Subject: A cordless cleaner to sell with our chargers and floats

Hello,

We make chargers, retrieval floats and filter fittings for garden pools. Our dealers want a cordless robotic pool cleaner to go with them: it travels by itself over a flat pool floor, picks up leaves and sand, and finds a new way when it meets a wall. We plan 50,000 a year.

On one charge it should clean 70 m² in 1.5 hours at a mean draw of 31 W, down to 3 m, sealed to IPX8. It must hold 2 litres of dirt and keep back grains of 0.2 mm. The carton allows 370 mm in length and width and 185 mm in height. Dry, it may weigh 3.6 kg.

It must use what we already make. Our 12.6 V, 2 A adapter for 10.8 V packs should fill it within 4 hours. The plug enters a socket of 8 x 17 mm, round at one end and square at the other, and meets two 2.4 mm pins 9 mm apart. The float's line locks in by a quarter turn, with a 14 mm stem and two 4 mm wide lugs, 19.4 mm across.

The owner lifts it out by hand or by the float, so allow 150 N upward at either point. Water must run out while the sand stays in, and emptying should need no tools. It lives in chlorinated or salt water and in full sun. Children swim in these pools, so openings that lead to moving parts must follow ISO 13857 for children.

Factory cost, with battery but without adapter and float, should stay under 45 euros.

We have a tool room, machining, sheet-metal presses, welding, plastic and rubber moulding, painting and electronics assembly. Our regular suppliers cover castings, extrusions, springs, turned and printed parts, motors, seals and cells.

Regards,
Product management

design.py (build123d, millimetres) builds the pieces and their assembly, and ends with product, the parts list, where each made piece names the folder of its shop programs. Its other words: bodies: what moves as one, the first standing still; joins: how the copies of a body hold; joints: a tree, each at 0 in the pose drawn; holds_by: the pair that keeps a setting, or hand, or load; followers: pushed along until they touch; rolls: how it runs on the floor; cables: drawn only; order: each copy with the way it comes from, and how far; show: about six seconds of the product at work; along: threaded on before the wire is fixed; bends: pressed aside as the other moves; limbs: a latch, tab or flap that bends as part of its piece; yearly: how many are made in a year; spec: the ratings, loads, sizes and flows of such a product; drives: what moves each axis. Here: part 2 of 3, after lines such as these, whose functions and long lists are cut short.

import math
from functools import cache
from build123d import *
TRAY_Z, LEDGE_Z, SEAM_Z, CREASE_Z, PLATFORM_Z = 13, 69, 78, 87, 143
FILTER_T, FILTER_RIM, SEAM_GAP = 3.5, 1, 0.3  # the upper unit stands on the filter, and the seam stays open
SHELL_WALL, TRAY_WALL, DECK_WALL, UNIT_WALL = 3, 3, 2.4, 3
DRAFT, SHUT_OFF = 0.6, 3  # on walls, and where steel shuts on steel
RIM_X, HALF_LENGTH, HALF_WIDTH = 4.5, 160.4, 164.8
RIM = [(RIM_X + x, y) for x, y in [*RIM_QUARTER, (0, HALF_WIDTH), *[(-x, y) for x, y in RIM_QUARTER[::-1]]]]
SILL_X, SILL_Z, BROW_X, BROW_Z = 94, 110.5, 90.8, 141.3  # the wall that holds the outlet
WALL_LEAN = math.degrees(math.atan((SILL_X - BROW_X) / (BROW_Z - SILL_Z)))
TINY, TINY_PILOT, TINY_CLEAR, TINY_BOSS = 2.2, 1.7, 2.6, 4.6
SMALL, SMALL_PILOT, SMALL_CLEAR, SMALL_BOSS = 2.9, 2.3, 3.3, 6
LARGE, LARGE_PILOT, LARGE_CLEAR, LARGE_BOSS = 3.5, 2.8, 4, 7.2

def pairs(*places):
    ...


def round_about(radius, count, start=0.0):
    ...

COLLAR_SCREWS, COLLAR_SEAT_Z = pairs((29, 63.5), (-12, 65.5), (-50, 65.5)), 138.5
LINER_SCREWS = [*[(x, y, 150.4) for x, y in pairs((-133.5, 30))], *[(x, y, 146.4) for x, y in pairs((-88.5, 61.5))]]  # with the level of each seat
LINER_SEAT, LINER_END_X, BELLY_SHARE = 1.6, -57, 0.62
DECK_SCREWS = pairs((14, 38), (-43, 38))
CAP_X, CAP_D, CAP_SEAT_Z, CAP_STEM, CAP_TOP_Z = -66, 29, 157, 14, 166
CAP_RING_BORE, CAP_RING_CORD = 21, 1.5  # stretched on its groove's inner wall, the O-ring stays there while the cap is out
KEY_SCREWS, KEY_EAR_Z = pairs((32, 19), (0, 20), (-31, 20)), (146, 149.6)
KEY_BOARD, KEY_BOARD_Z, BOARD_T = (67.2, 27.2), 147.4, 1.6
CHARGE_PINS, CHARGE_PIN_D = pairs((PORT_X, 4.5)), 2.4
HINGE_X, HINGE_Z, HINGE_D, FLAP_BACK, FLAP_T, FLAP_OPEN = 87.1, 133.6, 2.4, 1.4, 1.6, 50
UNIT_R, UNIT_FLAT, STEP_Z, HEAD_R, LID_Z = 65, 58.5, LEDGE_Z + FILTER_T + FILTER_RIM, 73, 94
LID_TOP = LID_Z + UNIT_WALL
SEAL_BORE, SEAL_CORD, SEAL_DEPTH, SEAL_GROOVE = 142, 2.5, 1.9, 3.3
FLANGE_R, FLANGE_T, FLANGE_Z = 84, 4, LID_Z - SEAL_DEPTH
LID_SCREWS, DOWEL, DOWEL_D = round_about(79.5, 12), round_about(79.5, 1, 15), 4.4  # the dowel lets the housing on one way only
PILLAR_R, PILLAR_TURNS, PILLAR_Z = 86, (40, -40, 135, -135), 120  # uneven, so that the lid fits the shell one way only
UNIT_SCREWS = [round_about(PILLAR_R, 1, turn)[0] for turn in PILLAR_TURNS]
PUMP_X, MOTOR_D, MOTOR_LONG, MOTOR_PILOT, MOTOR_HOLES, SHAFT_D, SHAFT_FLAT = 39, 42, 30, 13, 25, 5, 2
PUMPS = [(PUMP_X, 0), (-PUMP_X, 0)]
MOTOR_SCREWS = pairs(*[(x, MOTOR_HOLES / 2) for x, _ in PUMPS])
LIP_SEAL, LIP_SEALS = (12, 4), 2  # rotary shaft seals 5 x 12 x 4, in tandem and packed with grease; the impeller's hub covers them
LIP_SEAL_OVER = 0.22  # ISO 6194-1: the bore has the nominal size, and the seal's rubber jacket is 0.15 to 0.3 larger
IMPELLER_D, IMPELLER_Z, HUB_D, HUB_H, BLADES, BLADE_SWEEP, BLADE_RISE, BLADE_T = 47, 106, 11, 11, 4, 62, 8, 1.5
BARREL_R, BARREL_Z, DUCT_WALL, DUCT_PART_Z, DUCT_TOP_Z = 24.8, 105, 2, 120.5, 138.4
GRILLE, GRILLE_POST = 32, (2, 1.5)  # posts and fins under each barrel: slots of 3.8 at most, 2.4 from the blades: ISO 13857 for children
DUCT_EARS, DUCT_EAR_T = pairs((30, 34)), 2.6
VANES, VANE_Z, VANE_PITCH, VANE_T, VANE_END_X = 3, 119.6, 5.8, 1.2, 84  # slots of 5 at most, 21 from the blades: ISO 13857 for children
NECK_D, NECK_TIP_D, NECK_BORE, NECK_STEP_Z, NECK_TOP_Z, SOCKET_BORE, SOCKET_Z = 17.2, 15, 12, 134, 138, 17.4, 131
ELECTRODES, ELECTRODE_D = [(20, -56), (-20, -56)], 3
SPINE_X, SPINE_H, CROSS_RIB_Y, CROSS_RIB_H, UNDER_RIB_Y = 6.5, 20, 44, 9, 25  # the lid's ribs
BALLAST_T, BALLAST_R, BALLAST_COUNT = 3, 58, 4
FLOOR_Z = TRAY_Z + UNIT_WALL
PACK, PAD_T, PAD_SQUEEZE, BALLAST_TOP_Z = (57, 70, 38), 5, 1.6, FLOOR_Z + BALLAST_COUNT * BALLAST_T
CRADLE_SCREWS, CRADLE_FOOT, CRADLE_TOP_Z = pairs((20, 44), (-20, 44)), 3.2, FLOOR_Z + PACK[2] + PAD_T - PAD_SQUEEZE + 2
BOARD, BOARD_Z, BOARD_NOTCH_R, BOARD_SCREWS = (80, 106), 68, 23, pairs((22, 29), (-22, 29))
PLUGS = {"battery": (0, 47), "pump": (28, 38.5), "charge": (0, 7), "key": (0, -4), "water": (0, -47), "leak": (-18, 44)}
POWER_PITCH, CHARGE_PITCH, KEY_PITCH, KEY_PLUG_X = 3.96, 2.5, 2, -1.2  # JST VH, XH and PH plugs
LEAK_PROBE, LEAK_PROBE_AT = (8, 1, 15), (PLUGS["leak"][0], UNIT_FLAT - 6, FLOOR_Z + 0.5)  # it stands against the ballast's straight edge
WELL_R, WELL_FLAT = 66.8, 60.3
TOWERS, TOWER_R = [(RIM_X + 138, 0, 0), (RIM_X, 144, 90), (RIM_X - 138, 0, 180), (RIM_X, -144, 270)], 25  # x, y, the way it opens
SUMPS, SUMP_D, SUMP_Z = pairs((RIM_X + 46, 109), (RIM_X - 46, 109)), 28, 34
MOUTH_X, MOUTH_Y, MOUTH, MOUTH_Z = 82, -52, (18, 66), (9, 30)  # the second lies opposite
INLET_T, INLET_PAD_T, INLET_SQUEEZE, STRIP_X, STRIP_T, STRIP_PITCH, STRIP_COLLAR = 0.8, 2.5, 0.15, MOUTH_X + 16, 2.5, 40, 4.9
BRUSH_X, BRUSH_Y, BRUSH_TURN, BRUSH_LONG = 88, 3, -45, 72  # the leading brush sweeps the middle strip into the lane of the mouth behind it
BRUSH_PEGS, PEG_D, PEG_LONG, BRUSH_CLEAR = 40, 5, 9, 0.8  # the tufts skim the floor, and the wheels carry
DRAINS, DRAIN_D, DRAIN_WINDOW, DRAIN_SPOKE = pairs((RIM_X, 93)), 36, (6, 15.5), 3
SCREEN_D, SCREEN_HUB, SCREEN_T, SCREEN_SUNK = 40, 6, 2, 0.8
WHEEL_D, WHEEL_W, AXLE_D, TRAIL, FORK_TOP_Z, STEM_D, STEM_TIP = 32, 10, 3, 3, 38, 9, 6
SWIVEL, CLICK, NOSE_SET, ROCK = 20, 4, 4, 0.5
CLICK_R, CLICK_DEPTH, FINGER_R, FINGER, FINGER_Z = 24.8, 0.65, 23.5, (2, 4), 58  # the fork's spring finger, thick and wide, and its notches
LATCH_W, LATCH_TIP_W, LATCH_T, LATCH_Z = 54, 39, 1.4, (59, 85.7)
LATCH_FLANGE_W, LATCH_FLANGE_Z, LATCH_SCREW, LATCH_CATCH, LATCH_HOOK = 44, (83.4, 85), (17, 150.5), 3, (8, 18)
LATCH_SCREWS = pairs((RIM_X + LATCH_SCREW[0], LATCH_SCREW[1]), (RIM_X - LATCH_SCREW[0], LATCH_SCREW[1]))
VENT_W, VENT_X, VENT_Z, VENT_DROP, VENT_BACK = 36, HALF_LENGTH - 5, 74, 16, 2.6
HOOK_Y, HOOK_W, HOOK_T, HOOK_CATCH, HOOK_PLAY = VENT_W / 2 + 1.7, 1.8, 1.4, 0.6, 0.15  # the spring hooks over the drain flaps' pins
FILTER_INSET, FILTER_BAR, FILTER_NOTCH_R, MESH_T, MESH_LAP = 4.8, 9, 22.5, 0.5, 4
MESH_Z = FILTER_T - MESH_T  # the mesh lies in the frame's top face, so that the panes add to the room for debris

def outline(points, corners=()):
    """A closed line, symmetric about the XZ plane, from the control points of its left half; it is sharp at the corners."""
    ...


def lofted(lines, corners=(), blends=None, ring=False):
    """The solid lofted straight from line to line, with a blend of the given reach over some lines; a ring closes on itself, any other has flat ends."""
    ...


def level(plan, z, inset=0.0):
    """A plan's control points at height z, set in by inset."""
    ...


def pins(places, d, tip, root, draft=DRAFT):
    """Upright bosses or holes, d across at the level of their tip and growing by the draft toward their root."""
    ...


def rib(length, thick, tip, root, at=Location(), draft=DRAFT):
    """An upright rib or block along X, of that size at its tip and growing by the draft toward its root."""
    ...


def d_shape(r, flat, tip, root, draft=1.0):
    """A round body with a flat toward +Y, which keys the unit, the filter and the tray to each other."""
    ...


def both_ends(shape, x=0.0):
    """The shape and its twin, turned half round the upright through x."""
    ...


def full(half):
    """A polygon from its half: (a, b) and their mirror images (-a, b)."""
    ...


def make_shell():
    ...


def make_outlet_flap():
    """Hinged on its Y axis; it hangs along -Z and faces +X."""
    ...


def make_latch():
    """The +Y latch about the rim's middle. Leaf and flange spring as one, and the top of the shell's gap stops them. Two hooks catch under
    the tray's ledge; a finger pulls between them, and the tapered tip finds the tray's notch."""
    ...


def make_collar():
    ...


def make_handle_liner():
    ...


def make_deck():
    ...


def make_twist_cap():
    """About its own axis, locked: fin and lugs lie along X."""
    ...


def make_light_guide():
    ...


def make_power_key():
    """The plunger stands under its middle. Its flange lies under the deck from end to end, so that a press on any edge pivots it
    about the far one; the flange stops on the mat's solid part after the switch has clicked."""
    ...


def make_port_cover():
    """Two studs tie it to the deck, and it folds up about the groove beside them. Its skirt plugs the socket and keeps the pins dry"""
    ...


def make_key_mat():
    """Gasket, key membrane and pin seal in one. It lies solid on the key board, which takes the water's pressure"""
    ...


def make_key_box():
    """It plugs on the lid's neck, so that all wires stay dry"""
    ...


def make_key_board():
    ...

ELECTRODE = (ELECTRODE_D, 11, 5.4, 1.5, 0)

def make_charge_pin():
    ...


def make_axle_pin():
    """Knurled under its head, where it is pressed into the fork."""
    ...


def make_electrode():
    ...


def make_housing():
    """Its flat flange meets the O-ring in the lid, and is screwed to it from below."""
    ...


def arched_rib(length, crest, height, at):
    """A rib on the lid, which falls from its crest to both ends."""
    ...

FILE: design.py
@cache
def make_lid():
    """Ribbed for the 490 N that 3 m of water put on it. The O-ring lies in a groove round its spigot."""
    seal_top, rib_z, spigot_z, spigot_d = LID_TOP + LIP_SEALS * LIP_SEAL[1], LID_Z - 3.9, FLANGE_Z - 3, 2 * (HEAD_R - UNIT_WALL) - 0.5
    top_ribs = [arched_rib(152, 60, SPINE_H, Pos(s * SPINE_X, 0) * Rot(0, 0, 90)) for s in (1, -1)] + [arched_rib(124, 60, CROSS_RIB_H, Pos(0, s * CROSS_RIB_Y)) for s in (1, -1)]
    groove_r = SEAL_BORE / 2
    with BuildPart() as lid:
        with BuildSketch(Plane.XY.offset(LID_Z)):
            Circle(FLANGE_R)
            with Locations(*UNIT_SCREWS):
                Circle(7)
        extrude(amount=UNIT_WALL)
        with BuildSketch(Plane.XY.offset(LID_Z)):  # the groove's outer wall and the screws' pads, which seat on the housing
            Circle(groove_r + SEAL_GROOVE + 1.8)
            with Locations(*LID_SCREWS):
                Circle(4)
            Circle(groove_r + SEAL_GROOVE, mode=Mode.SUBTRACT)
        extrude(amount=-SEAL_DEPTH)
        with BuildSketch(Plane.XZ):  # the spigot, with its lead-in and the groove's inner wall
            r = spigot_d / 2
            Polygon((r - 1.9, LID_Z), (r - 1.8, spigot_z), (r - 0.8, spigot_z), (r - 0.02, spigot_z + 1.2), (r, FLANGE_Z + 0.2), (groove_r, FLANGE_Z + 0.2), (groove_r, LID_Z), align=None)
        revolve(axis=Axis.Z)
        add([*top_ribs, *[rib(2 * math.sqrt(68.4**2 - UNDER_RIB_Y**2), 1.8, rib_z, LID_Z, Pos(0, s * UNDER_RIB_Y)) for s in (1, -1)]])
        add(pins([(0, 0)], NECK_D, NECK_STEP_Z, LID_TOP) + pins([(0, 0)], NECK_TIP_D, NECK_TOP_Z, NECK_STEP_Z) + pins(DOWEL, DOWEL_D, FLANGE_Z - FLANGE_T, LID_Z))
        add(pins(PUMPS, LIP_SEAL[0] + 4.4, seal_top, LID_TOP, 1) + pins(UNIT_SCREWS, 11.4, PILLAR_Z + 1.5, LID_TOP) + pins(ELECTRODES, 7, LID_Z - 5, LID_Z, 1.5))
        add(pins(LID_SCREWS, LARGE_BOSS, FLANGE_Z + 12.2, LID_TOP))
        for x, y in PUMPS:  # guard fins, which also centre the duct's barrel
            for turn in range(45, 360, 90):
                at = Pos(x, y) * Rot(0, 0, turn)
                add([rib(9, 1.8, BARREL_Z - 0.3, LID_TOP, at * Pos(BARREL_R + 0.7, 0)), rib(2.2, 1, BARREL_Z + 3, BARREL_Z - 0.3, at * Pos(BARREL_R + DUCT_WALL + 1.55, 0), 6)])
            # between the fins, posts keep fingers out while the tray is off
            add([rib(*GRILLE_POST, BARREL_Z - 0.3, LID_TOP, Pos(x, y) * Rot(0, 0, 45 + 360 * k / GRILLE) * Pos(BARREL_R + 1, 0)) for k in range(GRILLE) if k % (GRILLE // 4)])
        holes = pins([(0, 0)], NECK_BORE, NECK_TOP_Z, LID_Z, 1) + pins(UNIT_SCREWS, 7.4, PILLAR_Z - 3, LID_Z) + pins(UNIT_SCREWS, LARGE_CLEAR, PILLAR_Z, PILLAR_Z - 3, 0)
        holes += pins(UNIT_SCREWS, LARGE_BOSS + 0.5, PILLAR_Z, PILLAR_Z + 1.5, 25)  # they centre the pillars on the shell's bosses
        holes += pins(PUMPS, LIP_SEAL[0], LID_TOP, seal_top, 0) + pins(PUMPS, MOTOR_PILOT + 0.1, LID_Z + 1.4, LID_Z, 0) + pins(PUMPS, SHAFT_D + 1.5, LID_Z + 1.4, LID_TOP, 0)
        holes += pins(MOTOR_SCREWS, 3.2, LID_Z, LID_TOP, 0) + pins(LID_SCREWS, LARGE_PILOT, FLANGE_Z + 10.2, FLANGE_Z) + pins(ELECTRODES, ELECTRODE_D + 0.1, LID_Z, LID_TOP, 0)
        holes += pins(ELECTRODES, ELECTRODE_D + 0.1, LID_Z, LID_Z - 5, 3)  # wells for the potting
        add(holes, mode=Mode.SUBTRACT)
        mouths = ((LIP_SEAL[0] / 2, seal_top), (NECK_TIP_D / 2, NECK_TOP_Z), (DOWEL_D / 2, FLANGE_Z - FLANGE_T))
        chamfer([e for e in edges().filter_by(GeomType.CIRCLE) if any(abs(e.radius - r) + abs(e.arc_center.Z - z) < 0.1 for r, z in mouths)], 0.5)
    return lid.part


def make_ballast_plate():
    """A ring round the pack; four of them make the robot sink wheels down, with 3 N to spare over the air that clings under it."""
    with BuildPart() as plate:
        with BuildSketch():
            Circle(BALLAST_R)
            with Locations((0, UNIT_FLAT - 6.5)):
                Rectangle(120, 20, align=(Align.CENTER, Align.MIN), mode=Mode.SUBTRACT)
            with Locations(*CRADLE_SCREWS):
                Circle(3.4, mode=Mode.SUBTRACT)
            RectangleRounded(PACK[0] + 1.4, PACK[1] + 1.4, 3, mode=Mode.SUBTRACT)
        extrude(amount=BALLAST_T)
    return plate.part


def lead_window():
    """The way out for the pack's lead."""
    return rib(12, 14, FLOOR_Z + 24, CRADLE_TOP_Z + 1, Pos(0, PACK[1] / 2), SHUT_OFF)


def make_battery_cradle():
    """A hood over the pack: its feet clamp the ballast, and the main board stands on its roof."""
    roof = CRADLE_TOP_Z - 2
    with BuildPart() as cradle:
        with BuildSketch(Plane.XY.offset(CRADLE_TOP_Z)):
            RectangleRounded(PACK[0] + 4.4, PACK[1] + 4.4, 4)
        extrude(amount=BALLAST_TOP_Z - CRADLE_TOP_Z, taper=-DRAFT)
        with BuildSketch(Plane.XY.offset(BALLAST_TOP_Z)):
            with Locations(*[(x, y - math.copysign(3, y)) for x, y in CRADLE_SCREWS]):
                SlotCenterToCenter(6, 11, rotation=90)
        extrude(amount=CRADLE_FOOT, taper=DRAFT)
        add(pins(BOARD_SCREWS, SMALL_BOSS, BOARD_Z, CRADLE_TOP_Z))
        with BuildSketch(Plane.XY.offset(roof)):
            RectangleRounded(PACK[0] + 0.4, PACK[1] + 0.4, 2)
        extrude(amount=BALLAST_TOP_Z - roof, taper=-DRAFT, mode=Mode.SUBTRACT)
        add(lead_window(), mode=Mode.SUBTRACT)
        add(pins(BOARD_SCREWS, SMALL_PILOT, CRADLE_TOP_Z, BOARD_Z) + pins(CRADLE_SCREWS, SMALL_CLEAR, BALLAST_TOP_Z, BALLAST_TOP_Z + CRADLE_FOOT, 0), mode=Mode.SUBTRACT)
    return cradle.part


PAD = (48, 50)


def make_battery_pad():
    with BuildPart() as pad:
        with BuildSketch():
            RectangleRounded(*PAD, 4)
        extrude(amount=PAD_T)
    return pad.part


BOARD_CORNER = 10


def make_main_board():
    with BuildPart() as board:
        with BuildSketch():
            Rectangle(*BOARD)
            chamfer(vertices(), BOARD_CORNER)
            with Locations(*PUMPS):
                Circle(BOARD_NOTCH_R, mode=Mode.SUBTRACT)
            with Locations(*BOARD_SCREWS):
                Circle(1.6, mode=Mode.SUBTRACT)
        extrude(amount=BOARD_T)
    return board.part


def blade_section(k, turn, inner, outer, below, above):
    """An upright section of blade k, turn degrees on from its middle."""
    z = HUB_H / 2 + BLADE_RISE * turn / BLADE_SWEEP
    return Wire.make_polygon([(inner, 0, z - below), (outer, 0, z - below), (outer, 0, z + above), (inner, 0, z + above)]).rotate(Axis.Z, 360 * k / BLADES + turn)


def make_impeller():
    """An axial propeller; it lifts water when it turns clockwise, seen from above."""
    blades = [Solid.make_loft([blade_section(k, BLADE_SWEEP * s, HUB_D / 2 - 1, IMPELLER_D / 2, t / 2, t / 2) for s, t in ((-0.5, 1), (-0.25, BLADE_T), (0, BLADE_T + 0.2), (0.25, BLADE_T), (0.5, 1))])
              for k in range(BLADES)]
    with BuildPart() as impeller:
        Cylinder(HUB_D / 2, HUB_H, align=(Align.CENTER, Align.CENTER, Align.MIN))
        chamfer(edges().filter_by(GeomType.CIRCLE), 0.8)
        add(blades)
        with BuildSketch():
            Circle(SHAFT_D / 2 + 0.05)
            with Locations((SHAFT_FLAT + 0.05, 0)):
                Rectangle(2, 6, align=(Align.MIN, Align.CENTER), mode=Mode.SUBTRACT)
        extrude(amount=HUB_H, mode=Mode.SUBTRACT)
    return impeller.part


def flap_place(end=0):
    return Rot(0, 0, 180 * end) * Pos(HINGE_X, 0, HINGE_Z) * Rot(0, -WALL_LEAN, 0)


@cache
def duct_body(depth=0.0):
    """The plenum's outside (depth 0) or its passage (depth 1): a half round over the barrel that flares to the outlet."""
    w, r = DUCT_WALL * depth, BARREL_R + DUCT_WALL
    back = [(r - w, 114 + w), (r + 0.8 - w, DUCT_PART_Z), (r - 0.4 - w, DUCT_TOP_Z - 0.6 - w)]
    mouth = [(45.5 - 1.4 * w, 111.6 + w), (52.5 - 1.3 * w, DUCT_PART_Z), (36.5 - 0.9 * w, DUCT_TOP_Z - w)]
    if depth:  # the slide that forms it draws out toward +X
        back = [(BARREL_R + 0.4, back[0][1]), *back[1:]]
    with BuildPart() as body:
        with BuildSketch(Plane.YZ.offset(PUMP_X)):
            Polygon(*full(back), align=None)
        with BuildSketch(Plane.YZ.offset(SILL_X - 1.5)):
            Polygon(*full(mouth), align=None)
        loft()
        with BuildSketch(Plane.YZ.offset(PUMP_X)):
            Polygon((0, back[0][1]), *back, (0, back[2][1]), align=None)
        revolve(axis=Axis((PUMP_X, 0, 0), (0, 0, 1)), revolution_arc=180)
    return body.part


def duct_barrel():
    return pins(PUMPS[:1], 2 * (BARREL_R + DUCT_WALL) - 0.4, BARREL_Z, 115, 1)[0], pins(PUMPS[:1], 2 * BARREL_R - 0.8, DUCT_TOP_Z - DUCT_WALL - 0.2, BARREL_Z - 1, 0.8)[0]


@cache
def duct_passage():
    """The way from the barrel to the mouth, in four storeys: the vanes between them turn the jet and keep fingers from the impeller."""
    root = VANE_T / 2 + (VANE_END_X - PUMP_X) * math.tan(math.radians(0.5))
    with BuildPart() as vanes:
        with BuildSketch(Plane.XZ):
            with Locations(*[(0, VANE_Z + k * VANE_PITCH) for k in range(VANES)]):
                Polygon((PUMP_X - 1, -root), (VANE_END_X, -VANE_T / 2), (VANE_END_X, VANE_T / 2), (PUMP_X - 1, root), align=None)
            with Locations((PUMP_X, DUCT_PART_Z)):
                Rectangle(PUMP_X, 40, align=(Align.MAX, Align.CENTER))
        extrude(amount=60, both=True)
    return duct_body(1) - vanes.part


def pin_slots():
    return Pos(HINGE_X + 20, 0, HINGE_Z) * extrude(Plane.XZ * SlotCenterToCenter(40, HINGE_D + 0.4), 44, both=True)


@cache
def make_duct():
    """The front one; the rear one is the same, turned half round"""
    outside, passage, (barrel, bore), slots = duct_body(), duct_passage(), duct_barrel(), pin_slots()
    with BuildPart() as duct:
        add([outside, barrel])
        with BuildSketch(Plane.XY.offset(DUCT_PART_Z)):
            with Locations(*[(x, y - math.copysign(4.5, y)) for x, y in DUCT_EARS]):
                SlotCenterToCenter(9, 8, rotation=90)
        extrude(amount=DUCT_EAR_T)
        add([passage, bore, slots, *pins(DUCT_EARS, SMALL_CLEAR, 118, 125, 0)], mode=Mode.SUBTRACT)
        split(bisect_by=Plane(flap_place() * Plane.YZ.offset(FLAP_BACK).location), keep=Keep.BOTTOM)
    return duct.part


# ================================================================ tray, filter and wheels
def tower_plan(radius):
    """A wheel tower about its own axis, open toward +X."""
    with BuildSketch() as plan:
        with Locations((20, 0)):
            SlotCenterToCenter(40, 2 * radius)
    return plan.sketch


def tower_places():
    return [Pos(x, y) * Rot(0, 0, turn) for x, y, turn in TOWERS]


def opposite(x, y):
    return [(x, y), (-x, -y)]


@cache
def tray_body(depth=0.0):
    """The tray's outside (depth 0) or the room for debris (depth 1)."""
    w = TRAY_WALL * depth
    floor, ledge = TRAY_Z + w, LEDGE_Z - TRAY_WALL + w
    bowl = lofted([level(RIM, floor, 22 + 0.2 * w), level(RIM, floor + 2 - 0.2 * w, 17.5 + 0.6 * w), level(RIM, floor + 7.5 - 0.8 * w, 15 + w), level(RIM, ledge, 9.5 + w)])
    band = lofted([level(RIM, ledge, 0.8 + w), level(RIM, SEAM_Z - SEAM_GAP + 2 * depth, 0.4 + w)])
    tower = extrude(Pos(0, 0, ledge) * tower_plan(TOWER_R + w), -60, taper=-1)
    sumps = pins(SUMPS, SUMP_D - 2 * (TRAY_WALL - w), SUMP_Z - TRAY_WALL + w, 10, 1)
    well = d_shape(WELL_R + w, WELL_FLAT + w, LEDGE_Z, 10)
    return (bowl - [at * tower for at in tower_places()] - sumps) + band - well


def stadium(places, size, z):
    with BuildSketch(Plane.XY.offset(z)) as plan:
        with Locations(*places):
            SlotOverall(size[1], size[0], rotation=90)
    return plan.sketch


MOUTHS = opposite(MOUTH_X, MOUTH_Y)
STRIP_SCREWS = [p for s in (1, -1) for p in opposite(STRIP_X, MOUTH_Y + s * STRIP_PITCH / 2)]
PEG_HOLES = [p for dx, dy in round_about(BRUSH_PEGS / 2, 2, BRUSH_TURN) for p in opposite(BRUSH_X + dx, BRUSH_Y + dy)]
END_TOWERS, SIDE_TOWERS = TOWERS[::2], TOWERS[1::2]


def rim_notches():
    """The gaps in the tray's rim for the latches and the drain flaps, and the open seats of the flaps' pins."""
    r = HINGE_D / 2 + HOOK_PLAY
    seat = Circle(r) + Polygon(*full([(r, 0), (r + 0.1, 6)]), align=None)
    cuts = [rib(20, VENT_W + 0.6, LEDGE_Z, 80, Pos(RIM_X + VENT_X, 0), SHUT_OFF), rib(LATCH_W + 1, 12, LEDGE_Z, 80, Pos(RIM_X, HALF_WIDTH), SHUT_OFF),
            Pos(RIM_X + VENT_X, 0, VENT_Z) * extrude(Plane.XZ * seat, VENT_W / 2 + 3, both=True)]
    return [c for cut in cuts for c in both_ends(cut, RIM_X)]


def hook_places():
    """On the axis of a drain flap, at each of its pins, with X pointing outward."""
    return [Pos(RIM_X, 0) * Rot(0, 0, turn) * Pos(p) for turn in (0, 180) for p in pairs((VENT_X, HOOK_Y))]


def pin_hooks():
    """Arms that stand free on the ledge. A flap's pin slides down the ramp, bends the arm inward, and is caught under its nose"""
    back, nose = -HINGE_D / 2 - HOOK_PLAY - HOOK_T, HOOK_CATCH - HINGE_D / 2
    levels = [(LEDGE_Z - 1, back - 0.4, nose + 0.05, HOOK_W + 0.2), (VENT_Z + 1.8, back, nose - 0.05, HOOK_W + 0.04), (SEAM_Z - 0.6, back + 0.1, back + 1.1, HOOK_W)]
    arm = Solid.make_loft([Wire.make_rect(b - a, wide, Plane(((a + b) / 2, 0, z))) for z, a, b, wide in levels], True)
    return [arm.moved(at) for at in hook_places()]


def hook_windows():
    """The steel that forms a hook's nose comes up through the ledge."""
    wide, face = HOOK_CATCH + 2 * HOOK_PLAY, -HINGE_D / 2 - HOOK_PLAY
    return [rib(wide, HOOK_W + 0.4, VENT_Z + HINGE_D / 2, LEDGE_Z - TRAY_WALL - 1, at * Pos(face + wide / 2, 0), SHUT_OFF) for at in hook_places()]


def throats():
    return extrude(stadium(MOUTHS, MOUTH, MOUTH_Z[1]), MOUTH_Z[0] - MOUTH_Z[1], taper=-1)


def click_rack(swing):
    """Notches for a fork's finger between two stops, on the wall of a tower: about the stem, toward -X"""
    ceiling, halves = LEDGE_Z - TRAY_WALL, 2 * round(swing / CLICK) + 1

    def section(z):
        grow, side = (ceiling - z) * math.tan(math.radians(1)), FINGER[1] / 2 + (FINGER_Z - z) * math.tan(math.radians(DRAFT)) + 0.03
        teeth = [Vector(CLICK_DEPTH * (k % 2) - CLICK_R - grow, 0, z).rotate(Axis.Z, k * CLICK / 2) for k in range(-halves, halves + 1)]
        stop = [(CLICK_R - CLICK_DEPTH + grow, side), (FINGER_R - FINGER[0] + grow, side), (FINGER_R - FINGER[0] + grow, FINGER[1] + 2 - side), (TOWER_R + 2, FINGER[1] + 2 - side)]
        first, last = ([Vector(-r, -s * w, z).rotate(Axis.Z, s * swing) for r, w in stop] for s in (-1, 1))
        return Wire.make_polygon([*first[::-1], *teeth, *last, Vector(-TOWER_R - 2.5, 0, z)])

    return Solid.make_loft([section(FINGER_Z - 7), section(ceiling + 1)], True)


def peg_holes():
    return pins(PEG_HOLES, PEG_D + 0.2, TRAY_Z + PEG_LONG, TRAY_Z, 0.5) + pins(PEG_HOLES, PEG_D + 0.2, TRAY_Z + 0.8, TRAY_Z, 35)


def drain_windows():
    with BuildSketch() as plan:
        Circle(DRAIN_WINDOW[1])
        Circle(DRAIN_WINDOW[0], mode=Mode.SUBTRACT)
        with PolarLocations(0, 2, 0, 180):
            Rectangle(DRAIN_D, DRAIN_SPOKE, mode=Mode.SUBTRACT)
        fillet(vertices(), 1)
    return plan.sketch


@cache
def make_tray():
    outside, room, throat, ceiling, floor = tray_body(), tray_body(1), throats(), LEDGE_Z - TRAY_WALL, TRAY_Z + TRAY_WALL
    funnel = extrude(stadium(MOUTHS, (MOUTH[0] + 4, MOUTH[1] + 4), MOUTH_Z[1]), floor - 1 - MOUTH_Z[1], taper=-1)
    lip = extrude(stadium(MOUTHS, (MOUTH[0] + 4.6, MOUTH[1] + 4.6), MOUTH_Z[0]), TRAY_Z + 1 - MOUTH_Z[0], taper=-1)
    racks = [Pos(x, y) * Rot(0, 0, turn) * click_rack(SWIVEL) for x, y, turn in END_TOWERS] + [Pos(x, y) * r for x, y, _ in SIDE_TOWERS for r in both_ends(click_rack(0))]
    sockets, bores = [], []
    for towers, rise in ((SIDE_TOWERS, 0), (END_TOWERS, ROCK)):
        seat = FORK_TOP_Z + rise + 0.1
        sockets += pins(towers, STEM_D + 4.4, seat, ceiling + 1) + pins(towers, STEM_D + 1, LEDGE_Z + rise, LEDGE_Z - 1, 3)
        bores += pins(towers, STEM_D + 0.1, ceiling - 2, seat, 0.5) + pins(towers, STEM_D + 0.4, seat + 0.6, seat, 45)
        bores += pins(towers, STEM_TIP + 0.3, ceiling, ceiling - 2, 35) + pins(towers, STEM_TIP + 0.3, LEDGE_Z + 1, ceiling, 0)
    end = Pos(RIM_X, 0)
    cheeks = [rib(2.5, 3.4, SEAM_Z - 0.6, LEDGE_Z - 1, end * Pos(VENT_X + 0.7, s * (VENT_W / 2 + 2.4))) for s in (1, -1)]
    set_back = [rib(10, VENT_W + 0.4, 80, 60, end * Pos(VENT_X + VENT_BACK + 5.05, 0)), rib(LATCH_W + 0.6, 10, 80, 60, end * Pos(0, HALF_WIDTH - LATCH_T + 5))]
    notches, windows = [*rim_notches(), *[c for cut in set_back for c in both_ends(cut, RIM_X)]], drain_windows()
    with BuildPart() as tray:
        add(outside)
        add(room, mode=Mode.SUBTRACT)
        add([funnel, lip, *pins(STRIP_SCREWS, SMALL_BOSS, MOUTH_Z[1], floor - 1), *[rib(1.6, STRIP_PITCH, MOUTH_Z[1], floor - 1, Pos(p)) for p in opposite(STRIP_X, MOUTH_Y)]])
        add([*sockets, *racks, *pins(PEG_HOLES, PEG_D + 4, TRAY_Z + PEG_LONG, floor - 1), *[c for cheek in cheeks for c in both_ends(cheek, RIM_X)]])
        add([throat, *pins(STRIP_SCREWS, SMALL_PILOT, floor, MOUTH_Z[1]), *bores, *peg_holes(), *pins(DRAINS, 3, TRAY_Z, floor, 0)], mode=Mode.SUBTRACT)
        with BuildSketch(Plane.XY.offset(floor)):  # the seats of the drains' screens
            with Locations(*DRAINS):
                Circle(SCREEN_D / 2 + 0.15)
                Circle(SCREEN_HUB / 2, mode=Mode.SUBTRACT)
        extrude(amount=-SCREEN_SUNK, mode=Mode.SUBTRACT)
        with BuildSketch(Plane.XY.offset(floor)):
            with Locations(*DRAINS):
                add(windows)
        extrude(amount=-TRAY_WALL, mode=Mode.SUBTRACT)
        add(notches, mode=Mode.SUBTRACT)
        add(pin_hooks())
        add(hook_windows(), mode=Mode.SUBTRACT)
    return tray.part


def well_plan(grow):
    return Circle(WELL_R + grow) & Pos(0, WELL_FLAT + grow) * Rectangle(200, 200, align=(Align.CENTER, Align.MAX))


def filter_plan(inset):
    """The filter's plan, set in from all of its edges."""
    edge = Face(outline(level(RIM, 0, FILTER_INSET + inset)))
    return edge - [at * tower_plan(FILTER_NOTCH_R + inset) for at in tower_places()] - well_plan(inset)


@cache
def filter_bars():
    """The frame with the mesh's edge in it."""
    plan, panes, rim = filter_plan(0), filter_plan(FILTER_BAR), well_plan(2.2) - well_plan(0)
    with BuildPart() as bars:
        with BuildSketch():
            add(plan)
            add(panes - Rectangle(400, FILTER_BAR, mode=Mode.PRIVATE) - Pos(RIM_X, 0) * Rectangle(FILTER_BAR, 400, mode=Mode.PRIVATE), mode=Mode.SUBTRACT)
        extrude(amount=FILTER_T)
        with BuildSketch(Plane.XY.offset(FILTER_T)):  # the raised rim that the housing's step bears on
            add(rim)
        extrude(amount=FILTER_RIM)
        with Locations((TOWERS[0][0] - FILTER_NOTCH_R - 1, 0, 0)):  # a tab to lift it by
            Box(12, 4, FILTER_T, align=(Align.MIN, Align.CENTER, Align.MIN))
    return bars.part


def make_filter_frame():
    bars, mesh = filter_bars(), Pos(0, 0, MESH_Z) * make_filter_mesh()
    with BuildPart() as frame:
        add(bars)
        add(mesh, mode=Mode.SUBTRACT)
    return frame.part


@cache
def make_filter_mesh():
    """Woven nylon, 180 microns, drawn as a sheet"""
    plan = filter_plan(FILTER_BAR - MESH_LAP)
    with BuildPart() as mesh:
        with BuildSketch():
            add(plan)
        extrude(amount=MESH_T)
    return mesh.part


INLET = (MOUTH_X - MOUTH[0] / 2 - 3, STRIP_X + 5.6, MOUTH[1] + 5)  # from x, to x, width
INLET_PAD_X = MOUTH_X + MOUTH[0] / 2 - 0.5 - STRIP_X


def make_inlet_flap():
    """About the middle of its clamped edge; the leaf points to -X. It bends in the thin strip, and its thick pad bridges the mouth under the water's weight."""
    with BuildPart() as flap:
        with BuildSketch() as plan:
            with Locations(((INLET[0] + INLET[1]) / 2 - STRIP_X, 0)):
                RectangleRounded(INLET[1] - INLET[0], INLET[2], 12)
            with Locations(*pairs((0, STRIP_PITCH / 2))):
                Circle(STRIP_COLLAR / 2 + 0.05, mode=Mode.SUBTRACT)
        extrude(amount=INLET_T)
        with BuildSketch():
            add(plan.sketch)
            split(bisect_by=Plane.YZ.offset(INLET_PAD_X), keep=Keep.BOTTOM)
        extrude(amount=INLET_PAD_T)
    return flap.part


def make_flap_strip():
    """Two collars pass through the flap, so that the screws clamp on solid plastic."""
    screws = pairs((0, STRIP_PITCH / 2))
    with BuildPart() as strip:
        with BuildSketch():
            SlotOverall(STRIP_PITCH + 20, 7.5, rotation=90)
        extrude(amount=STRIP_T)
        add(pins(screws, STRIP_COLLAR, INLET_SQUEEZE - INLET_T, 0, 0))
        add(pins(screws, SMALL_CLEAR, -1, STRIP_T, 0), mode=Mode.SUBTRACT)
    return strip.part


def make_drain_valve():
    """An umbrella under the tray's floor, on a stud that is pulled through and stays stretched."""
    bead = TRAY_WALL - 0.2
    with BuildPart() as valve:
        with BuildSketch(Plane.XZ):
            Polygon((0, -1), (4, -1), (DRAIN_D / 2, -0.6), (DRAIN_D / 2, 0), (1.5, 0), (1.5, bead), (2.1, bead + 0.1), (2.1, bead + 0.9), (1, bead + 4.2), (0, bead + 4.2), align=None)
        revolve(axis=Axis.Z)
    return valve.part


def make_drain_mesh():
    """The filter's 180 micron cloth, which keeps the sand in while the tray drains; drawn as a sheet"""
    with BuildPart() as mesh:
        with BuildSketch():
            Circle(DRAIN_D / 2)
            Circle(SCREEN_HUB / 2 + 0.2, mode=Mode.SUBTRACT)
        extrude(amount=MESH_T)
    return mesh.part


def make_drain_grid():
    """It clamps the drain's mesh, and its rim is welded ultrasonically into the tray's floor"""
    windows = drain_windows()
    with BuildPart() as grid:
        with BuildSketch():
            Circle(SCREEN_D / 2)
            Circle(SCREEN_HUB / 2 + 0.15, mode=Mode.SUBTRACT)
            add(windows, mode=Mode.SUBTRACT)
        extrude(amount=SCREEN_T)
        Cylinder(DRAIN_D / 2 + 0.2, MESH_T, align=(Align.CENTER, Align.CENTER, Align.MIN), mode=Mode.SUBTRACT)
    return grid.part


def make_vent_flap():
    """Hinged on its Y axis. Suction holds it on the notch in the tray's rim; it swings out to let the shell drain."""
    with BuildPart() as flap:
        with BuildSketch(Plane.YZ.offset(VENT_BACK)):
            Polygon(*full([(VENT_W / 2, -VENT_DROP), (VENT_W / 2, HINGE_D / 2 + 0.15)]), align=None)
            fillet(vertices().group_by(Axis.Y)[0], 2)
        extrude(amount=2, taper=2)
        with BuildSketch(Plane.YZ.offset(VENT_BACK)):
            Rectangle(VENT_W, HINGE_D + 0.3)
        extrude(amount=-VENT_BACK, taper=2)
        Cylinder(HINGE_D / 2, VENT_W + 5.4, rotation=(90, 0, 0))
    return flap.part


def snap_peg(d, root, catch, barb):
    """A split peg along Z whose barb catches above the level catch; flats let the barb through its hole when the legs close."""
    with BuildPart() as peg:
        with BuildSketch(Plane.XZ):
            Polygon((0, root), (d / 2, root), (d / 2, catch), (d / 2 + barb, catch + 0.05), (d / 2 + barb, catch + 0.7), (d / 2 - 0.6, catch + 3.2), (0, catch + 3.2), align=None)
        revolve(axis=Axis.Z)
        with BuildSketch(Plane.XZ):
            with Locations((0, catch + 5)):
                SlotCenterPoint((0, 0), (0, root + 1.5 - catch - 5), 2)
        extrude(amount=d, both=True, mode=Mode.SUBTRACT)
        with Locations(*[(0, s * 0.82 * d, catch) for s in (1, -1)]):
            Box(2 * d, d, 4, align=(Align.CENTER, Align.CENTER, Align.MIN), mode=Mode.SUBTRACT)
    return peg.part


BRISTLE_Z, HOLDER_H = -1.7, 4.6
BRISTLES = (2.4, BRUSH_LONG - 6, TRAY_Z + BRISTLE_Z - BRUSH_CLEAR)


def brush_bar():
    """The holder with the back of the bristles in it."""
    pegs = [Pos(s * BRUSH_PEGS / 2, 0) * snap_peg(PEG_D, -0.5, PEG_LONG + 0.1, 0.45) for s in (1, -1)]
    with BuildPart() as bar:
        with BuildSketch(Plane.XZ):
            with Locations((0, -HOLDER_H / 2)):
                RectangleRounded(BRUSH_LONG, HOLDER_H, 1)
        extrude(amount=3.4, both=True, taper=DRAFT)
        add(pegs)
    return bar.part


def make_brush_holder():
    """Along X, with its top on z = 0; it is moulded round the back of the bristles"""
    bar, back = brush_bar(), Pos(0, 0, BRISTLE_Z) * make_bristles()
    with BuildPart() as holder:
        add(bar)
        add(back, mode=Mode.SUBTRACT)
    return holder.part


FORK_GAP, FORK_LEG, FORK_BRIDGE, STEM_TOP_Z = WHEEL_W + 1, 3, 3.4, 57


def fork_core():
    """The gap for the wheel, and the hollow of the stem."""
    return [rib(40, FORK_GAP - 0.4, FORK_TOP_Z - FORK_BRIDGE, 5), pins([(0, 0)], 3.6, STEM_TOP_Z - 2, FORK_TOP_Z - FORK_BRIDGE - 1)[0]]


def finger_section(z, nose, wide=FINGER[1]):
    """The spring finger at height z, with its nose out to that radius."""
    side = [(FINGER[0] - FINGER_R, wide / 2, z), (-FINGER_R, wide / 2, z)]
    return Wire.make_polygon([*side, (-nose, 0, z), *[(x, -y, z) for x, y, _ in side[::-1]]])


def make_wheel_fork():
    """About its stem. The wheel trails toward -X, and the spring finger on that side clicks in the notches of the tower."""
    peg, under = snap_peg(STEM_TIP, STEM_TOP_Z - 0.5, LEDGE_Z + 0.2, 0.55), FORK_TOP_Z - FORK_BRIDGE
    nose, plain = CLICK_R + (LEDGE_Z - TRAY_WALL - FINGER_Z) * math.tan(math.radians(1)), FINGER_R + 0.1
    finger = [finger_section(under, plain), finger_section(FINGER_Z - 4, plain), finger_section(FINGER_Z - 2.5, nose), finger_section(FINGER_Z, nose), finger_section(FINGER_Z + 2, plain, 2)]
    with BuildPart() as fork:
        with BuildSketch(Plane.XZ):
            Polygon((-10, FORK_TOP_Z), (-10, 28), (-TRAIL - 4.5, WHEEL_D / 2 - 4.5), (-TRAIL + 4.5, WHEEL_D / 2 - 4.5), (10.5, 31), (10.5, FORK_TOP_Z), align=None)
            fillet(vertices().group_by(Axis.Y)[0], 3.6)
        extrude(amount=FORK_GAP / 2 + FORK_LEG, both=True, taper=DRAFT)
        with BuildSketch(Plane.XZ):  # a rib down each leg
            with Locations((-TRAIL, WHEEL_D / 2 + 13)):
                SlotOverall(17, 2, rotation=90)
        extrude(amount=FORK_GAP / 2 + FORK_LEG + 1.2, both=True)
        add([*pins([(0, 0)], STEM_D, STEM_TOP_Z, FORK_TOP_Z - 1, 0), peg])
        chamfer([e for e in edges().filter_by(GeomType.CIRCLE) if abs(e.radius - STEM_D / 2) + abs(e.arc_center.Z - STEM_TOP_Z) < 0.01], 0.6)
        with Locations((0.5 - FINGER_R, 0, under)):
            Box(FINGER_R - 9, FINGER[1], FORK_BRIDGE, align=(Align.MIN, Align.CENTER, Align.MIN))
        add(Solid.make_loft(finger, True))
        add(fork_core(), mode=Mode.SUBTRACT)
        with Locations((-TRAIL, 0, WHEEL_D / 2)):
            Cylinder(AXLE_D / 2 - 0.02, 20, rotation=(90, 0, 0), mode=Mode.SUBTRACT)
    return fork.part


def make_wheel():
    r, half = WHEEL_D / 2, WHEEL_W / 2
    with BuildPart() as wheel:
        with BuildSketch(Plane.XZ):
            side = [(AXLE_D / 2 + 0.15, 0), (AXLE_D / 2 + 0.2, half), (3.6, half), (3.8, 1.1), (r - 3, 1.1), (r - 2.7, half - 0.5), (r - 0.2, half - 0.5), (r, 0)]
            Polygon(*side, *[(x, -z) for x, z in side[-2:0:-1]], align=None)
            fillet(vertices().group_by(Axis.X)[-2], 1.2)
        revolve(axis=Axis.Z)
    return wheel.part


# ================================================================ bought parts
def turned(*profile):
    with BuildPart() as part:
        with BuildSketch(Plane.XZ):
            Polygon(*profile, align=None)
        revolve(axis=Axis.Z)
    return part.part


def make_pan_screw(d, length, head_d, head_h, point):
    with BuildPart() as screw:
        add(turned((0, -length), (0.12 * d if point > 1 else 0.38 * d, -length), (d / 2, point - length), (d / 2, 0), (head_d / 2, 0), (head_d / 2, 0.55 * head_h), (0.33 * head_d, head_h), (0, head_h)))
        with Locations((0, 0, head_h)):
            Box(d, 0.7, head_h, mode=Mode.SUBTRACT)
            Box(0.7, d, head_h, mode=Mode.SUBTRACT)
    return screw.part


def make_ring(bore, outside, height):
    return turned((bore / 2, 0), (outside / 2, 0), (outside / 2, height), (bore / 2, height))


def make_o_ring(bore, cord):
    with BuildPart() as ring:
        Torus((bore + cord) / 2, cord / 2)
    return ring.part


def make_shaft_seal():
    r, h = (LIP_SEAL[0] + LIP_SEAL_OVER) / 2, LIP_SEAL[1]
    return turned((SHAFT_D / 2, 0), (r, 0), (r, h), (r - 1, h), (r - 1, 1.2), (SHAFT_D / 2 + 1.2, 1.2), (SHAFT_D / 2 + 1.2, h - 1), (SHAFT_D / 2, h - 1))


def make_lock_nut():
    with BuildPart() as nut:
        with BuildSketch():
            RegularPolygon(3.5, 6, major_radius=False)
        extrude(amount=3.2)
        add(turned((0, 3.2), (3.3, 3.2), (2.8, 5), (0, 5)))
        Hole(2)
    return nut.part


MOTOR_TAP, ROTOR_D = 5.5, 30

def make_motor_case():
    """Its face lies on z = 0; two ball bearings and the commutating circuit are inside."""
    r, bore = MOTOR_D / 2, SHAFT_D / 2 + 0.05
    with BuildPart() as case:
        add(turned((bore, 1.2), (MOTOR_PILOT / 2, 1.2), (MOTOR_PILOT / 2, 0), (r - 1, 0), (r, -1), (r, 1.5 - MOTOR_LONG), (r - 1.5, -MOTOR_LONG), (bore, -MOTOR_LONG),
                   (bore, 6 - MOTOR_LONG), (ROTOR_D / 2 + 0.4, 6 - MOTOR_LONG), (ROTOR_D / 2 + 0.4, -7), (bore, -7)))
        add(pins(pairs((0, MOTOR_HOLES / 2)), 3, -MOTOR_TAP, 0, 0), mode=Mode.SUBTRACT)
    return case.part


def make_motor_rotor():
    r, seat = SHAFT_D / 2, IMPELLER_Z - LID_Z
    top = seat + HUB_H - 0.2
    with BuildPart() as rotor:
        add(turned((0, 0.5 - MOTOR_LONG), (r, 0.5 - MOTOR_LONG), (r, 7 - MOTOR_LONG), (ROTOR_D / 2, 7 - MOTOR_LONG), (ROTOR_D / 2, -8), (r, -8), (r, top), (2, top), (2, top + 6.2), (1.6, top + 6.6), (0, top + 6.6)))
        with Locations((SHAFT_FLAT, 0, seat)):
            Box(2, 6, HUB_H, align=(Align.MIN, Align.CENTER, Align.MIN), mode=Mode.SUBTRACT)
    return rotor.part


def make_block(length, width, height, edge):
    with BuildPart() as block:
        Box(length, width, height, align=(Align.CENTER, Align.CENTER, Align.MIN))
        fillet(edges(), edge)
    return block.part


def make_bristles():
    """A strip of tufts on a T-shaped back, along X and hanging from z = 0."""
    with BuildPart() as brush:
        Box(BRISTLES[1], BRISTLES[0], 3, align=(Align.CENTER, Align.CENTER, Align.MAX))
        Box(BRISTLES[1], BRISTLES[0] + 1.2, 1, align=(Align.CENTER, Align.CENTER, Align.MAX))
        add(pins([(4 * k, 0) for k in range(-7, 8)], BRISTLES[0] - 0.2, -3, -BRISTLES[2], 3))
    return brush.part


# ================================================================ places
def at_level(places, z, down=False):
    """Places for screws and pins; down: the head points down."""
    return [Pos(x, y, z) * Rot(180 * down, 0, 0) for x, y, *_ in places]


ENDS = [Rot(0, 0, 0), Rot(0, 0, 180)]
RIM_ENDS = [Pos(RIM_X, 0) * turn for turn in ENDS]
FORKS = [Pos(x, y, ROCK * (y == 0)) * Rot(0, 0, turn) for (x, y, _), turn in zip(TOWERS, (NOSE_SET, 0, 180, 0))]
AXLES = [fork * Pos(-TRAIL, 0, WHEEL_D / 2) * Rot(90, 0, 0) for fork in FORKS]
BRUSHES = [turn * Pos(BRUSH_X, BRUSH_Y, TRAY_Z) * Rot(0, 0, BRUSH_TURN) for turn in ENDS]
INLETS = [turn * Pos(STRIP_X, MOUTH_Y, MOUTH_Z[1]) for turn in ENDS]
SCREENS = at_level(DRAINS, TRAY_Z + TRAY_WALL - SCREEN_SUNK)
BOARD_TOP = BOARD_Z + BOARD_T

if __name__ == "__main__":
    tiny_screw, small_screw, large_screw = make_pan_screw(TINY, 6.5, 4.2, 1.83, 1.76), make_pan_screw(SMALL, 9.5, 5.5, 2.4, 2.3), make_pan_screw(LARGE, 13, 6.6, 2.9, 2.8)
    motor_screw, sealing_washer, lock_nut = make_pan_screw(3, 8, 5.6, 2.4, 0.4), make_ring(3.6, 7.5, 1), make_lock_nut()
    outlet_flap, duct, latch, vent_flap, fork, wheel = make_outlet_flap(), make_duct(), make_latch(), make_vent_flap(), make_wheel_fork(), make_wheel()
    motor_case, motor_rotor, shaft_seal, impeller, ballast = make_motor_case(), make_motor_rotor(), make_shaft_seal(), make_impeller(), make_ballast_plate()
    inlet_flap, flap_strip, drain_valve, brush_holder, bristles = make_inlet_flap(), make_flap_strip(), make_drain_valve(), make_brush_holder(), make_bristles()
    charge_pin, electrode, axle, drain_mesh, drain_grid = make_charge_pin(), make_electrode(), make_axle_pin(), make_drain_mesh(), make_drain_grid()
    assembly = Compound(children=[
        Location() * make_tray(),  # Tray-1
        Location() * make_shell(),  # Shell-1
        Location() * make_collar(),  # Handle collar-1
        Location() * make_handle_liner(),  # Handle liner-1
        Location() * make_deck(),  # Deck-1
        Location((CAP_X, 0, 0)) * make_twist_cap(),  # Twist cap-1
        Location((CAP_X, 0, CAP_SEAT_Z - 0.42)) * make_o_ring(CAP_RING_BORE, CAP_RING_CORD),  # Cap O-ring-1
        Location() * make_light_guide(),  # Light guide-1
        Location() * make_power_key(),  # Power key-1
        Location() * make_port_cover(),  # Port cover-1
        Location() * make_key_mat(),  # Key mat-1
        Location() * make_key_box(),  # Key box-1
        Location((0, 0, KEY_BOARD_Z)) * make_key_board(),  # Key board-1
        *[place * charge_pin for place in at_level(CHARGE_PINS, KEY_BOARD_Z + BOARD_T)],  # Charging pin
        *[flap_place(end) * outlet_flap for end in (0, 1)],  # Outlet flap
        *[place * duct for place in ENDS],  # Pump duct
        *[place * latch for place in RIM_ENDS],  # Latch
        Location() * make_housing(),  # Sealed housing-1
        Location() * make_lid(),  # Housing lid-1
        Location((0, 0, LID_Z - SEAL_DEPTH / 2)) * make_o_ring(SEAL_BORE, SEAL_CORD),  # Housing O-ring-1
        Location((0, 0, NECK_STEP_Z + 0.8)) * make_o_ring(NECK_TIP_D, 1.5),  # Neck O-ring-1
        *[Location((0, 0, FLOOR_Z + k * BALLAST_T)) * ballast for k in range(BALLAST_COUNT)],  # Ballast plate
        Location(LEAK_PROBE_AT) * make_block(*LEAK_PROBE, 0.2),  # Leak probe-1
        Location((0, 0, FLOOR_Z)) * make_block(*PACK, 8),  # Battery pack-1
        Location((0, 0, FLOOR_Z + PACK[2] - PAD_SQUEEZE / 2)) * make_battery_pad(),  # Battery pad-1
        Location() * make_battery_cradle(),  # Battery cradle-1
        Location((0, 0, CRADLE_TOP_Z)) * make_block(24, 40, 5, 2),  # Desiccant bag-1
        Location((0, 0, BOARD_Z)) * make_main_board(),  # Main board-1
        *[place * motor_case for place in at_level(PUMPS, LID_Z)],  # Motor case
        *[place * motor_rotor for place in at_level(PUMPS, LID_Z)],  # Motor rotor
        *[place * shaft_seal for k in range(LIP_SEALS) for place in at_level(PUMPS, LID_TOP + k * LIP_SEAL[1])],  # Shaft seal
        *[place * impeller for place in at_level(PUMPS, IMPELLER_Z)],  # Impeller
        *[place * lock_nut for place in at_level(PUMPS, IMPELLER_Z + HUB_H)],  # Impeller nut
        *[place * electrode for place in at_level(ELECTRODES, LID_TOP)],  # Water electrode
        Location((0, 0, LEDGE_Z)) * make_filter_frame(),  # Filter frame-1
        Location((0, 0, LEDGE_Z + MESH_Z)) * make_filter_mesh(),  # Filter mesh-1
        *[place * inlet_flap for place in INLETS],  # Inlet flap
        *[place * Pos(0, 0, INLET_T - INLET_SQUEEZE) * flap_strip for place in INLETS],  # Flap strip
        *[place * drain_valve for place in at_level(DRAINS, TRAY_Z)],  # Drain valve
        *[place * drain_mesh for place in SCREENS],  # Drain mesh
        *[place * drain_grid for place in SCREENS],  # Drain grid
        *[place * Pos(VENT_X, 0, VENT_Z) * vent_flap for place in RIM_ENDS],  # Drain flap
        *[place * brush_holder for place in BRUSHES],  # Brush holder
        *[place * Pos(0, 0, BRISTLE_Z) * bristles for place in BRUSHES],  # Brush bristles
        *[place * fork for place in FORKS],  # Wheel fork
        *[place * wheel for place in AXLES],  # Wheel
        *[place * Pos(0, 0, FORK_GAP / 2 + FORK_LEG) * axle for place in AXLES],  # Axle pin
        *[place * sealing_washer for place in at_level(MOTOR_SCREWS, LID_TOP)],  # Sealing washer
        *[place * motor_screw for place in at_level(MOTOR_SCREWS, LID_TOP + 1)],  # Motor screw
        *[place * large_screw for place in at_level(LID_SCREWS, FLANGE_Z - FLANGE_T, True)],  # Lid screw
        *[place * large_screw for place in at_level(UNIT_SCREWS, PILLAR_Z - 3, True)],  # Unit screw
        *[place * large_screw for place in at_level(COLLAR_SCREWS, COLLAR_SEAT_Z - 3, True)],  # Collar screw
        *[at_level([p], p[2] - LINER_SEAT, True)[0] * tiny_screw for p in LINER_SCREWS],  # Liner screw
        *[place * small_screw for place in at_level(DECK_SCREWS, PLATFORM_Z - SHELL_WALL, True)],  # Deck screw
        *[place * small_screw for place in at_level(KEY_SCREWS, KEY_EAR_Z[0], True)],  # Key box screw
        *[end * place * small_screw for end in ENDS for place in at_level(DUCT_EARS, DUCT_PART_Z, True)],  # Duct screw
        *[place * small_screw for place in at_level(LATCH_SCREWS, LATCH_FLANGE_Z[0], True)],  # Latch screw
        *[place * small_screw for place in at_level(CRADLE_SCREWS, BALLAST_TOP_Z + CRADLE_FOOT)],  # Cradle screw
        *[place * small_screw for place in at_level(BOARD_SCREWS, BOARD_TOP)],  # Board screw
        *[place * small_screw for place in at_level(STRIP_SCREWS, MOUTH_Z[1] + INLET_T - INLET_SQUEEZE + STRIP_T)],  # Strip screw
    ])


# ================================================================ the product
def copies(name, *numbers):
    """copies("Wheel", 4) gives all four, copies("Wheel", 3, 4) the third to the fourth."""
    first, last = numbers if len(numbers) == 2 else (1, numbers[0])
    return [f"{name}-{k}" for k in range(first, last + 1)]


def put(names, way, travel=30, **more):
    return {"put": [names] if isinstance(names, str) else names, "from": way, "travel": travel, **more}


def made(folder, material, finish, **more):
    return {"folder": folder, "material": material, "finish": finish, **more}


def point(place):
    return [round(v, 3) for v in place.position]


def sideways(place):
    return [round(v, 5) for v in place.y_axis.direction]


def wire(d, colour, *points):
    """A lead through these points; it leaves the first and reaches the last along the line to its neighbour."""
    line = [Vector(p) for p in points]
    legs = [b - a for a, b in zip(line, line[1:])]
    ways = [(a / a.length**2 + b / b.length**2).normalized() for a, b in zip([legs[0], *legs], [*legs, legs[-1]])]
    return {"d": d, "finish": colour + " plastic", "through": [["frame", list(p), list(w)] for p, w in zip(line, ways)]}


ABOVE, BELOW, X, Y, Z = [0, 0, 1], [0, 0, -1], [1, 0, 0], [0, 1, 0], [0, 0, 1]
GREY, BLACK, SILVER = "#43474d paint", "#1b1c1e plastic", "#b4b7bb paint"
MOTOR = "brushless DC pump motor 4230, 12 V 35 W, 3600 rpm, built-in commutation, two ball bearings, stainless shaft"
STAINLESS = {"material": "stainless steel 316"}
SIDES, WHEELS = ("front", "rear"), ("nose", "left", "tail", "right")
SIGNS, STEERED = (1, -1), {"nose": 1, "tail": 3}  # the forks that can be set, by their number
POWER_PLUG_H, CHARGE_PLUG_H, KEY_PLUG_H, BEND_R = 16.5, 9.8, 8, 5  # the mated JST VH, XH and PH plugs, and the leads' bends


def into_plug(x, y, side, top):
    """The end of a lead that comes from this side in Y and arches over into its plug, whose top is so high above the main board."""
    arch = [(x, y + side * (BEND_R + a), BOARD_TOP + top + b) for a, b in round_about(BEND_R, 8)[:5]]
    return [*arch, (x, y, BOARD_TOP + top - 2), (x, y, BOARD_TOP)]


def pump_lead(sign, pole):
    """It lies half round its motor: slack enough to plug it in with the housing held clear of the lid."""
    x, y = PLUGS["pump"]
    reach = MOTOR_D / 2 + BEND_R + 1 - pole
    turns = [(MOTOR_D / 2, -58 - 6 * pole), (reach - 1.5, -70 - 6 * pole), *[(reach, a) for a in (-95, -125, -155, -185, -215)]]
    path = [(PUMP_X + r * math.cos(math.radians(a)), r * math.sin(math.radians(a)), 79) for r, a in turns] + [(x + pole * POWER_PITCH / 2 - 3, y - 15, 79.5)]
    return wire(1.6, ("black", "red")[pole < 0], *[(sign * a, b, z) for a, b, z in path + into_plug(x + pole * POWER_PITCH / 2, y, -1, POWER_PLUG_H)])


def pack_lead(pole):
    x, y = PLUGS["battery"]
    x += POWER_PITCH * pole
    rise = [(x, a, z) for a, z in ((PACK[1] / 2, 46), (44, 46.5), (52.5, 53), (54.2, 63), (54.2, 70), (54.7, 77))]
    return wire(1.6, ("red", "yellow", "black")[pole + 1], *rise, *into_plug(x, y, 1, POWER_PLUG_H))


def key_lead(k):
    """One plug at the key board; at the main board two narrow ones, for charge and for signals, which pass the neck in turn. 150 of slack lie in a loop over the board."""
    (x, y), place, top = (PLUGS["charge"], (0.5 - k) * CHARGE_PITCH, CHARGE_PLUG_H) if k < 2 else (PLUGS["key"], (3.5 - k) * KEY_PITCH, KEY_PLUG_H)
    spread, side, rise = (2.5 - k) * KEY_PITCH, 1.4 * (k % 2 - 0.5), 1.4 * (1 - k // 2)
    r, z = 7 + side, 86 + rise
    loop = [(r - 4, y + place - 6, z - 0.5), (r, -22, z), (r, -40, z), *[(a, -55 - b, z) for a, b in round_about(r, 8)[:5]], (-r, -40, z), (-r, -24, z), (3 - r, -9, z + 1)]
    return wire(1.3, ("red", "black", "white", "blue", "green", "yellow")[k], (x, y + place, BOARD_TOP), (x, y + place, BOARD_TOP + top), *loop,
                (-side, -rise, 98), (-side, 0.3 * spread, 114), (0, 0.7 * spread, 128), (KEY_PLUG_X, 0.8 * spread, 139), (KEY_PLUG_X, spread, KEY_BOARD_Z))


def water_lead(k):
    (x, y), (px, py), side = ELECTRODES[k], PLUGS["water"], math.copysign(1, ELECTRODES[k][0])
    loop = [(side * a, b, z) for a, b, z in ((27, -55, 78.5), (41, -47, 78.5), (44, -38, 78.5), (35, -35, 79), (19, -44, 81), (6, py, 82.5))]
    px += side * KEY_PITCH / 2
    return wire(1.1, "white", (x, y, LID_TOP - ELECTRODE[1]), (x + side * 0.4, y, 83), *loop, (px, py, BOARD_TOP + KEY_PLUG_H), (px, py, BOARD_TOP))


def leak_lead(k):
    """It rises from the probe between the main board's edge and the housing."""
    (x, y), (_, edge, foot) = PLUGS["leak"], LEAK_PROBE_AT
    x += (k - 0.5) * KEY_PITCH
    return wire(1.1, "blue", (x, edge, foot + LEAK_PROBE[2]), (x, edge + 0.3, 45), (x, 54, 62), (x, 54, 72), *into_plug(x, y, 1, KEY_PLUG_H))


product = {
    "name": "Cordless robotic pool cleaner, jet driven, works under water",
    "yearly": 50000,
    "pieces": {
        "Tray": made("tray", "ASA", BLACK),
        "Shell": made("shell", "ASA", GREY),
        "Handle collar": made("collar", "PC-ABS", SILVER),
        "Handle liner": made("handle_liner", "PC-ABS", "#8f9397 paint"),
        "Deck": made("deck", "ASA", "#6f7276 paint"),
        "Twist cap": made("twist_cap", "ASA", "#55585c plastic"),
        "Light guide": made("light_guide", "PC", "#3c3e42 clear"),
        "Power key": made("power_key", "ASA", "#45474a plastic"),
        "Port cover": made("port_cover", "silicone", "#45474a rubber"),
        "Key mat": made("key_mat", "silicone", "clear"),
        "Key box": made("key_box", "PC-ABS", BLACK),
        "Key board": made("key_board", "FR4", "green"),
        "Charging pin": made("charge_pin", "brass C260", "gold"),
        "Outlet flap": made("outlet_flap", "ASA", "#d8323a plastic"),
        "Pump duct": made("duct", "ABS", BLACK),
        "Latch": made("latch", "acetal (POM)", "#43474d plastic"),
        "Sealed housing": made("housing", "PC-ABS", BLACK),
        "Housing lid": made("lid", "PC-ABS", "#2c2e31 plastic"),
        "Ballast plate": made("ballast_plate", "galvanised steel DX51D", "zinc steel"),
        "Battery pad": made("battery_pad", "foam", "black foam"),
        "Battery cradle": made("battery_cradle", "ABS V0", "#d9d9d4 plastic"),
        "Main board": made("main_board", "FR4", "green"),
        "Impeller": made("impeller", "PP-GF30", "#e6e4da plastic"),
        "Water electrode": made("electrode", "stainless steel 316", "stainless steel"),
        "Filter frame": made("filter_frame", "PP", "white plastic"),
        "Filter mesh": made("filter_mesh", "fabric", "#c9ccd2 fabric"),
        "Inlet flap": made("inlet_flap", "silicone", "#70747a rubber"),
        "Flap strip": made("flap_strip", "ABS", BLACK),
        "Drain valve": made("drain_valve", "silicone", "#70747a rubber"),
        "Drain mesh": made("drain_mesh", "fabric", "#c9ccd2 fabric"),
        "Drain grid": made("drain_grid", "ASA", BLACK),
        "Drain flap": made("vent_flap", "ASA", BLACK),
        "Brush holder": made("brush_holder", "PP", BLACK),  # of the bristles that sweep the floor
        "Wheel fork": made("wheel_fork", "acetal (POM)", BLACK),
        "Wheel": made("wheel", "acetal (POM)", "#2c2e31 plastic"),
        "Axle pin": made("axle_pin", "stainless steel 316", "stainless steel"),
        "Motor case": {"bought": MOTOR, "finish": "zinc steel", "grams": 145,
                       "threads": [{"male": False, "d": 3, "pitch": 0.5, "from": [0, y, 0], "to": [0, y, -MOTOR_TAP]} for _, y in pairs((0, MOTOR_HOLES / 2))]},
        "Motor rotor": {"bought": MOTOR, "finish": "stainless steel", "grams": 70, **STAINLESS,
                        "threads": [{"male": True, "d": 4, "pitch": 0.7, "from": [0, 0, IMPELLER_Z - LID_Z + HUB_H - 0.2], "to": [0, 0, IMPELLER_Z - LID_Z + HUB_H + 6.4]}]},
        "Battery pack": {"bought": "lithium-ion battery pack 3S2P 18650, 10.8 V 5.2 Ah, with protection board and thermistor", "finish": "#2b62b8 plastic", "grams": 320},
        "Shaft seal": {"bought": "rotary shaft lip seal 5 x 12 x 4, FKM, stainless spring", "finish": "#5a3426 rubber", "material": "rubber FKM", "grams": 1},
        "Desiccant bag": {"bought": "silica gel desiccant bag 5 g", "finish": "white fabric", "material": "fabric", "grams": 5},
        "Leak probe": {"bought": "water leak probe 8 x 15 x 1, FR4 with two gilded tracks", "finish": "green plastic", "material": "FR4", "grams": 0.2},
        "Brush bristles": {"bought": "nylon bristle strip 66 x 10.5 on a T-shaped back", "finish": "#2c2e31 plastic", "material": "PA6", "grams": 2},
        "Housing O-ring": {"bought": f"ORING {SEAL_BORE}x{SEAL_CORD}", "material": "silicone"},
        "Neck O-ring": {"bought": f"ORING {NECK_TIP_D}x1.5", "material": "silicone"},
        "Cap O-ring": {"bought": f"ORING {CAP_RING_BORE}x{CAP_RING_CORD}", "material": "silicone"},
        "Impeller nut": {"bought": "ISO10511 M4", **STAINLESS},
        "Sealing washer": {"bought": "bonded seal washer M3, 3.6 x 7.5 x 1, stainless ring with an NBR lip", "finish": "stainless steel", "grams": 0.2, **STAINLESS},
        "Motor screw": {"bought": "ISO7045 M3x8", **STAINLESS},  # with a nylon patch that locks the thread
        "Liner screw": {"bought": "TAPPING 2.2x6.5", **STAINLESS},
        **{f"{name} screw": {"bought": "TAPPING 3.5x13", **STAINLESS} for name in ("Lid", "Unit", "Collar")},
        **{f"{name} screw": {"bought": "TAPPING 2.9x9.5", **STAINLESS} for name in ("Deck", "Key box", "Duct", "Latch", "Cradle", "Board", "Strip")},
    },
    "bodies": {
        "frame": ["Tray-1"],
        "cap": ["Twist cap-1"],
        "key": ["Power key-1"],
        **{f"{side} rotor": [f"Motor rotor-{k}", f"Impeller-{k}", f"Impeller nut-{k}"] for k, side in enumerate(SIDES, 1)},
        **{f"{side} flap": [f"Outlet flap-{k}"] for k, side in enumerate(SIDES, 1)},
        **{f"{side} drain": [f"Drain flap-{k}"] for k, side in enumerate(SIDES, 1)},
        **{f"{name} fork": [f"Wheel fork-{k}", f"Axle pin-{k}"] for name, k in STEERED.items()},
        **{f"{name} wheel": [f"Wheel-{k}"] for k, name in enumerate(WHEELS, 1)},
    },
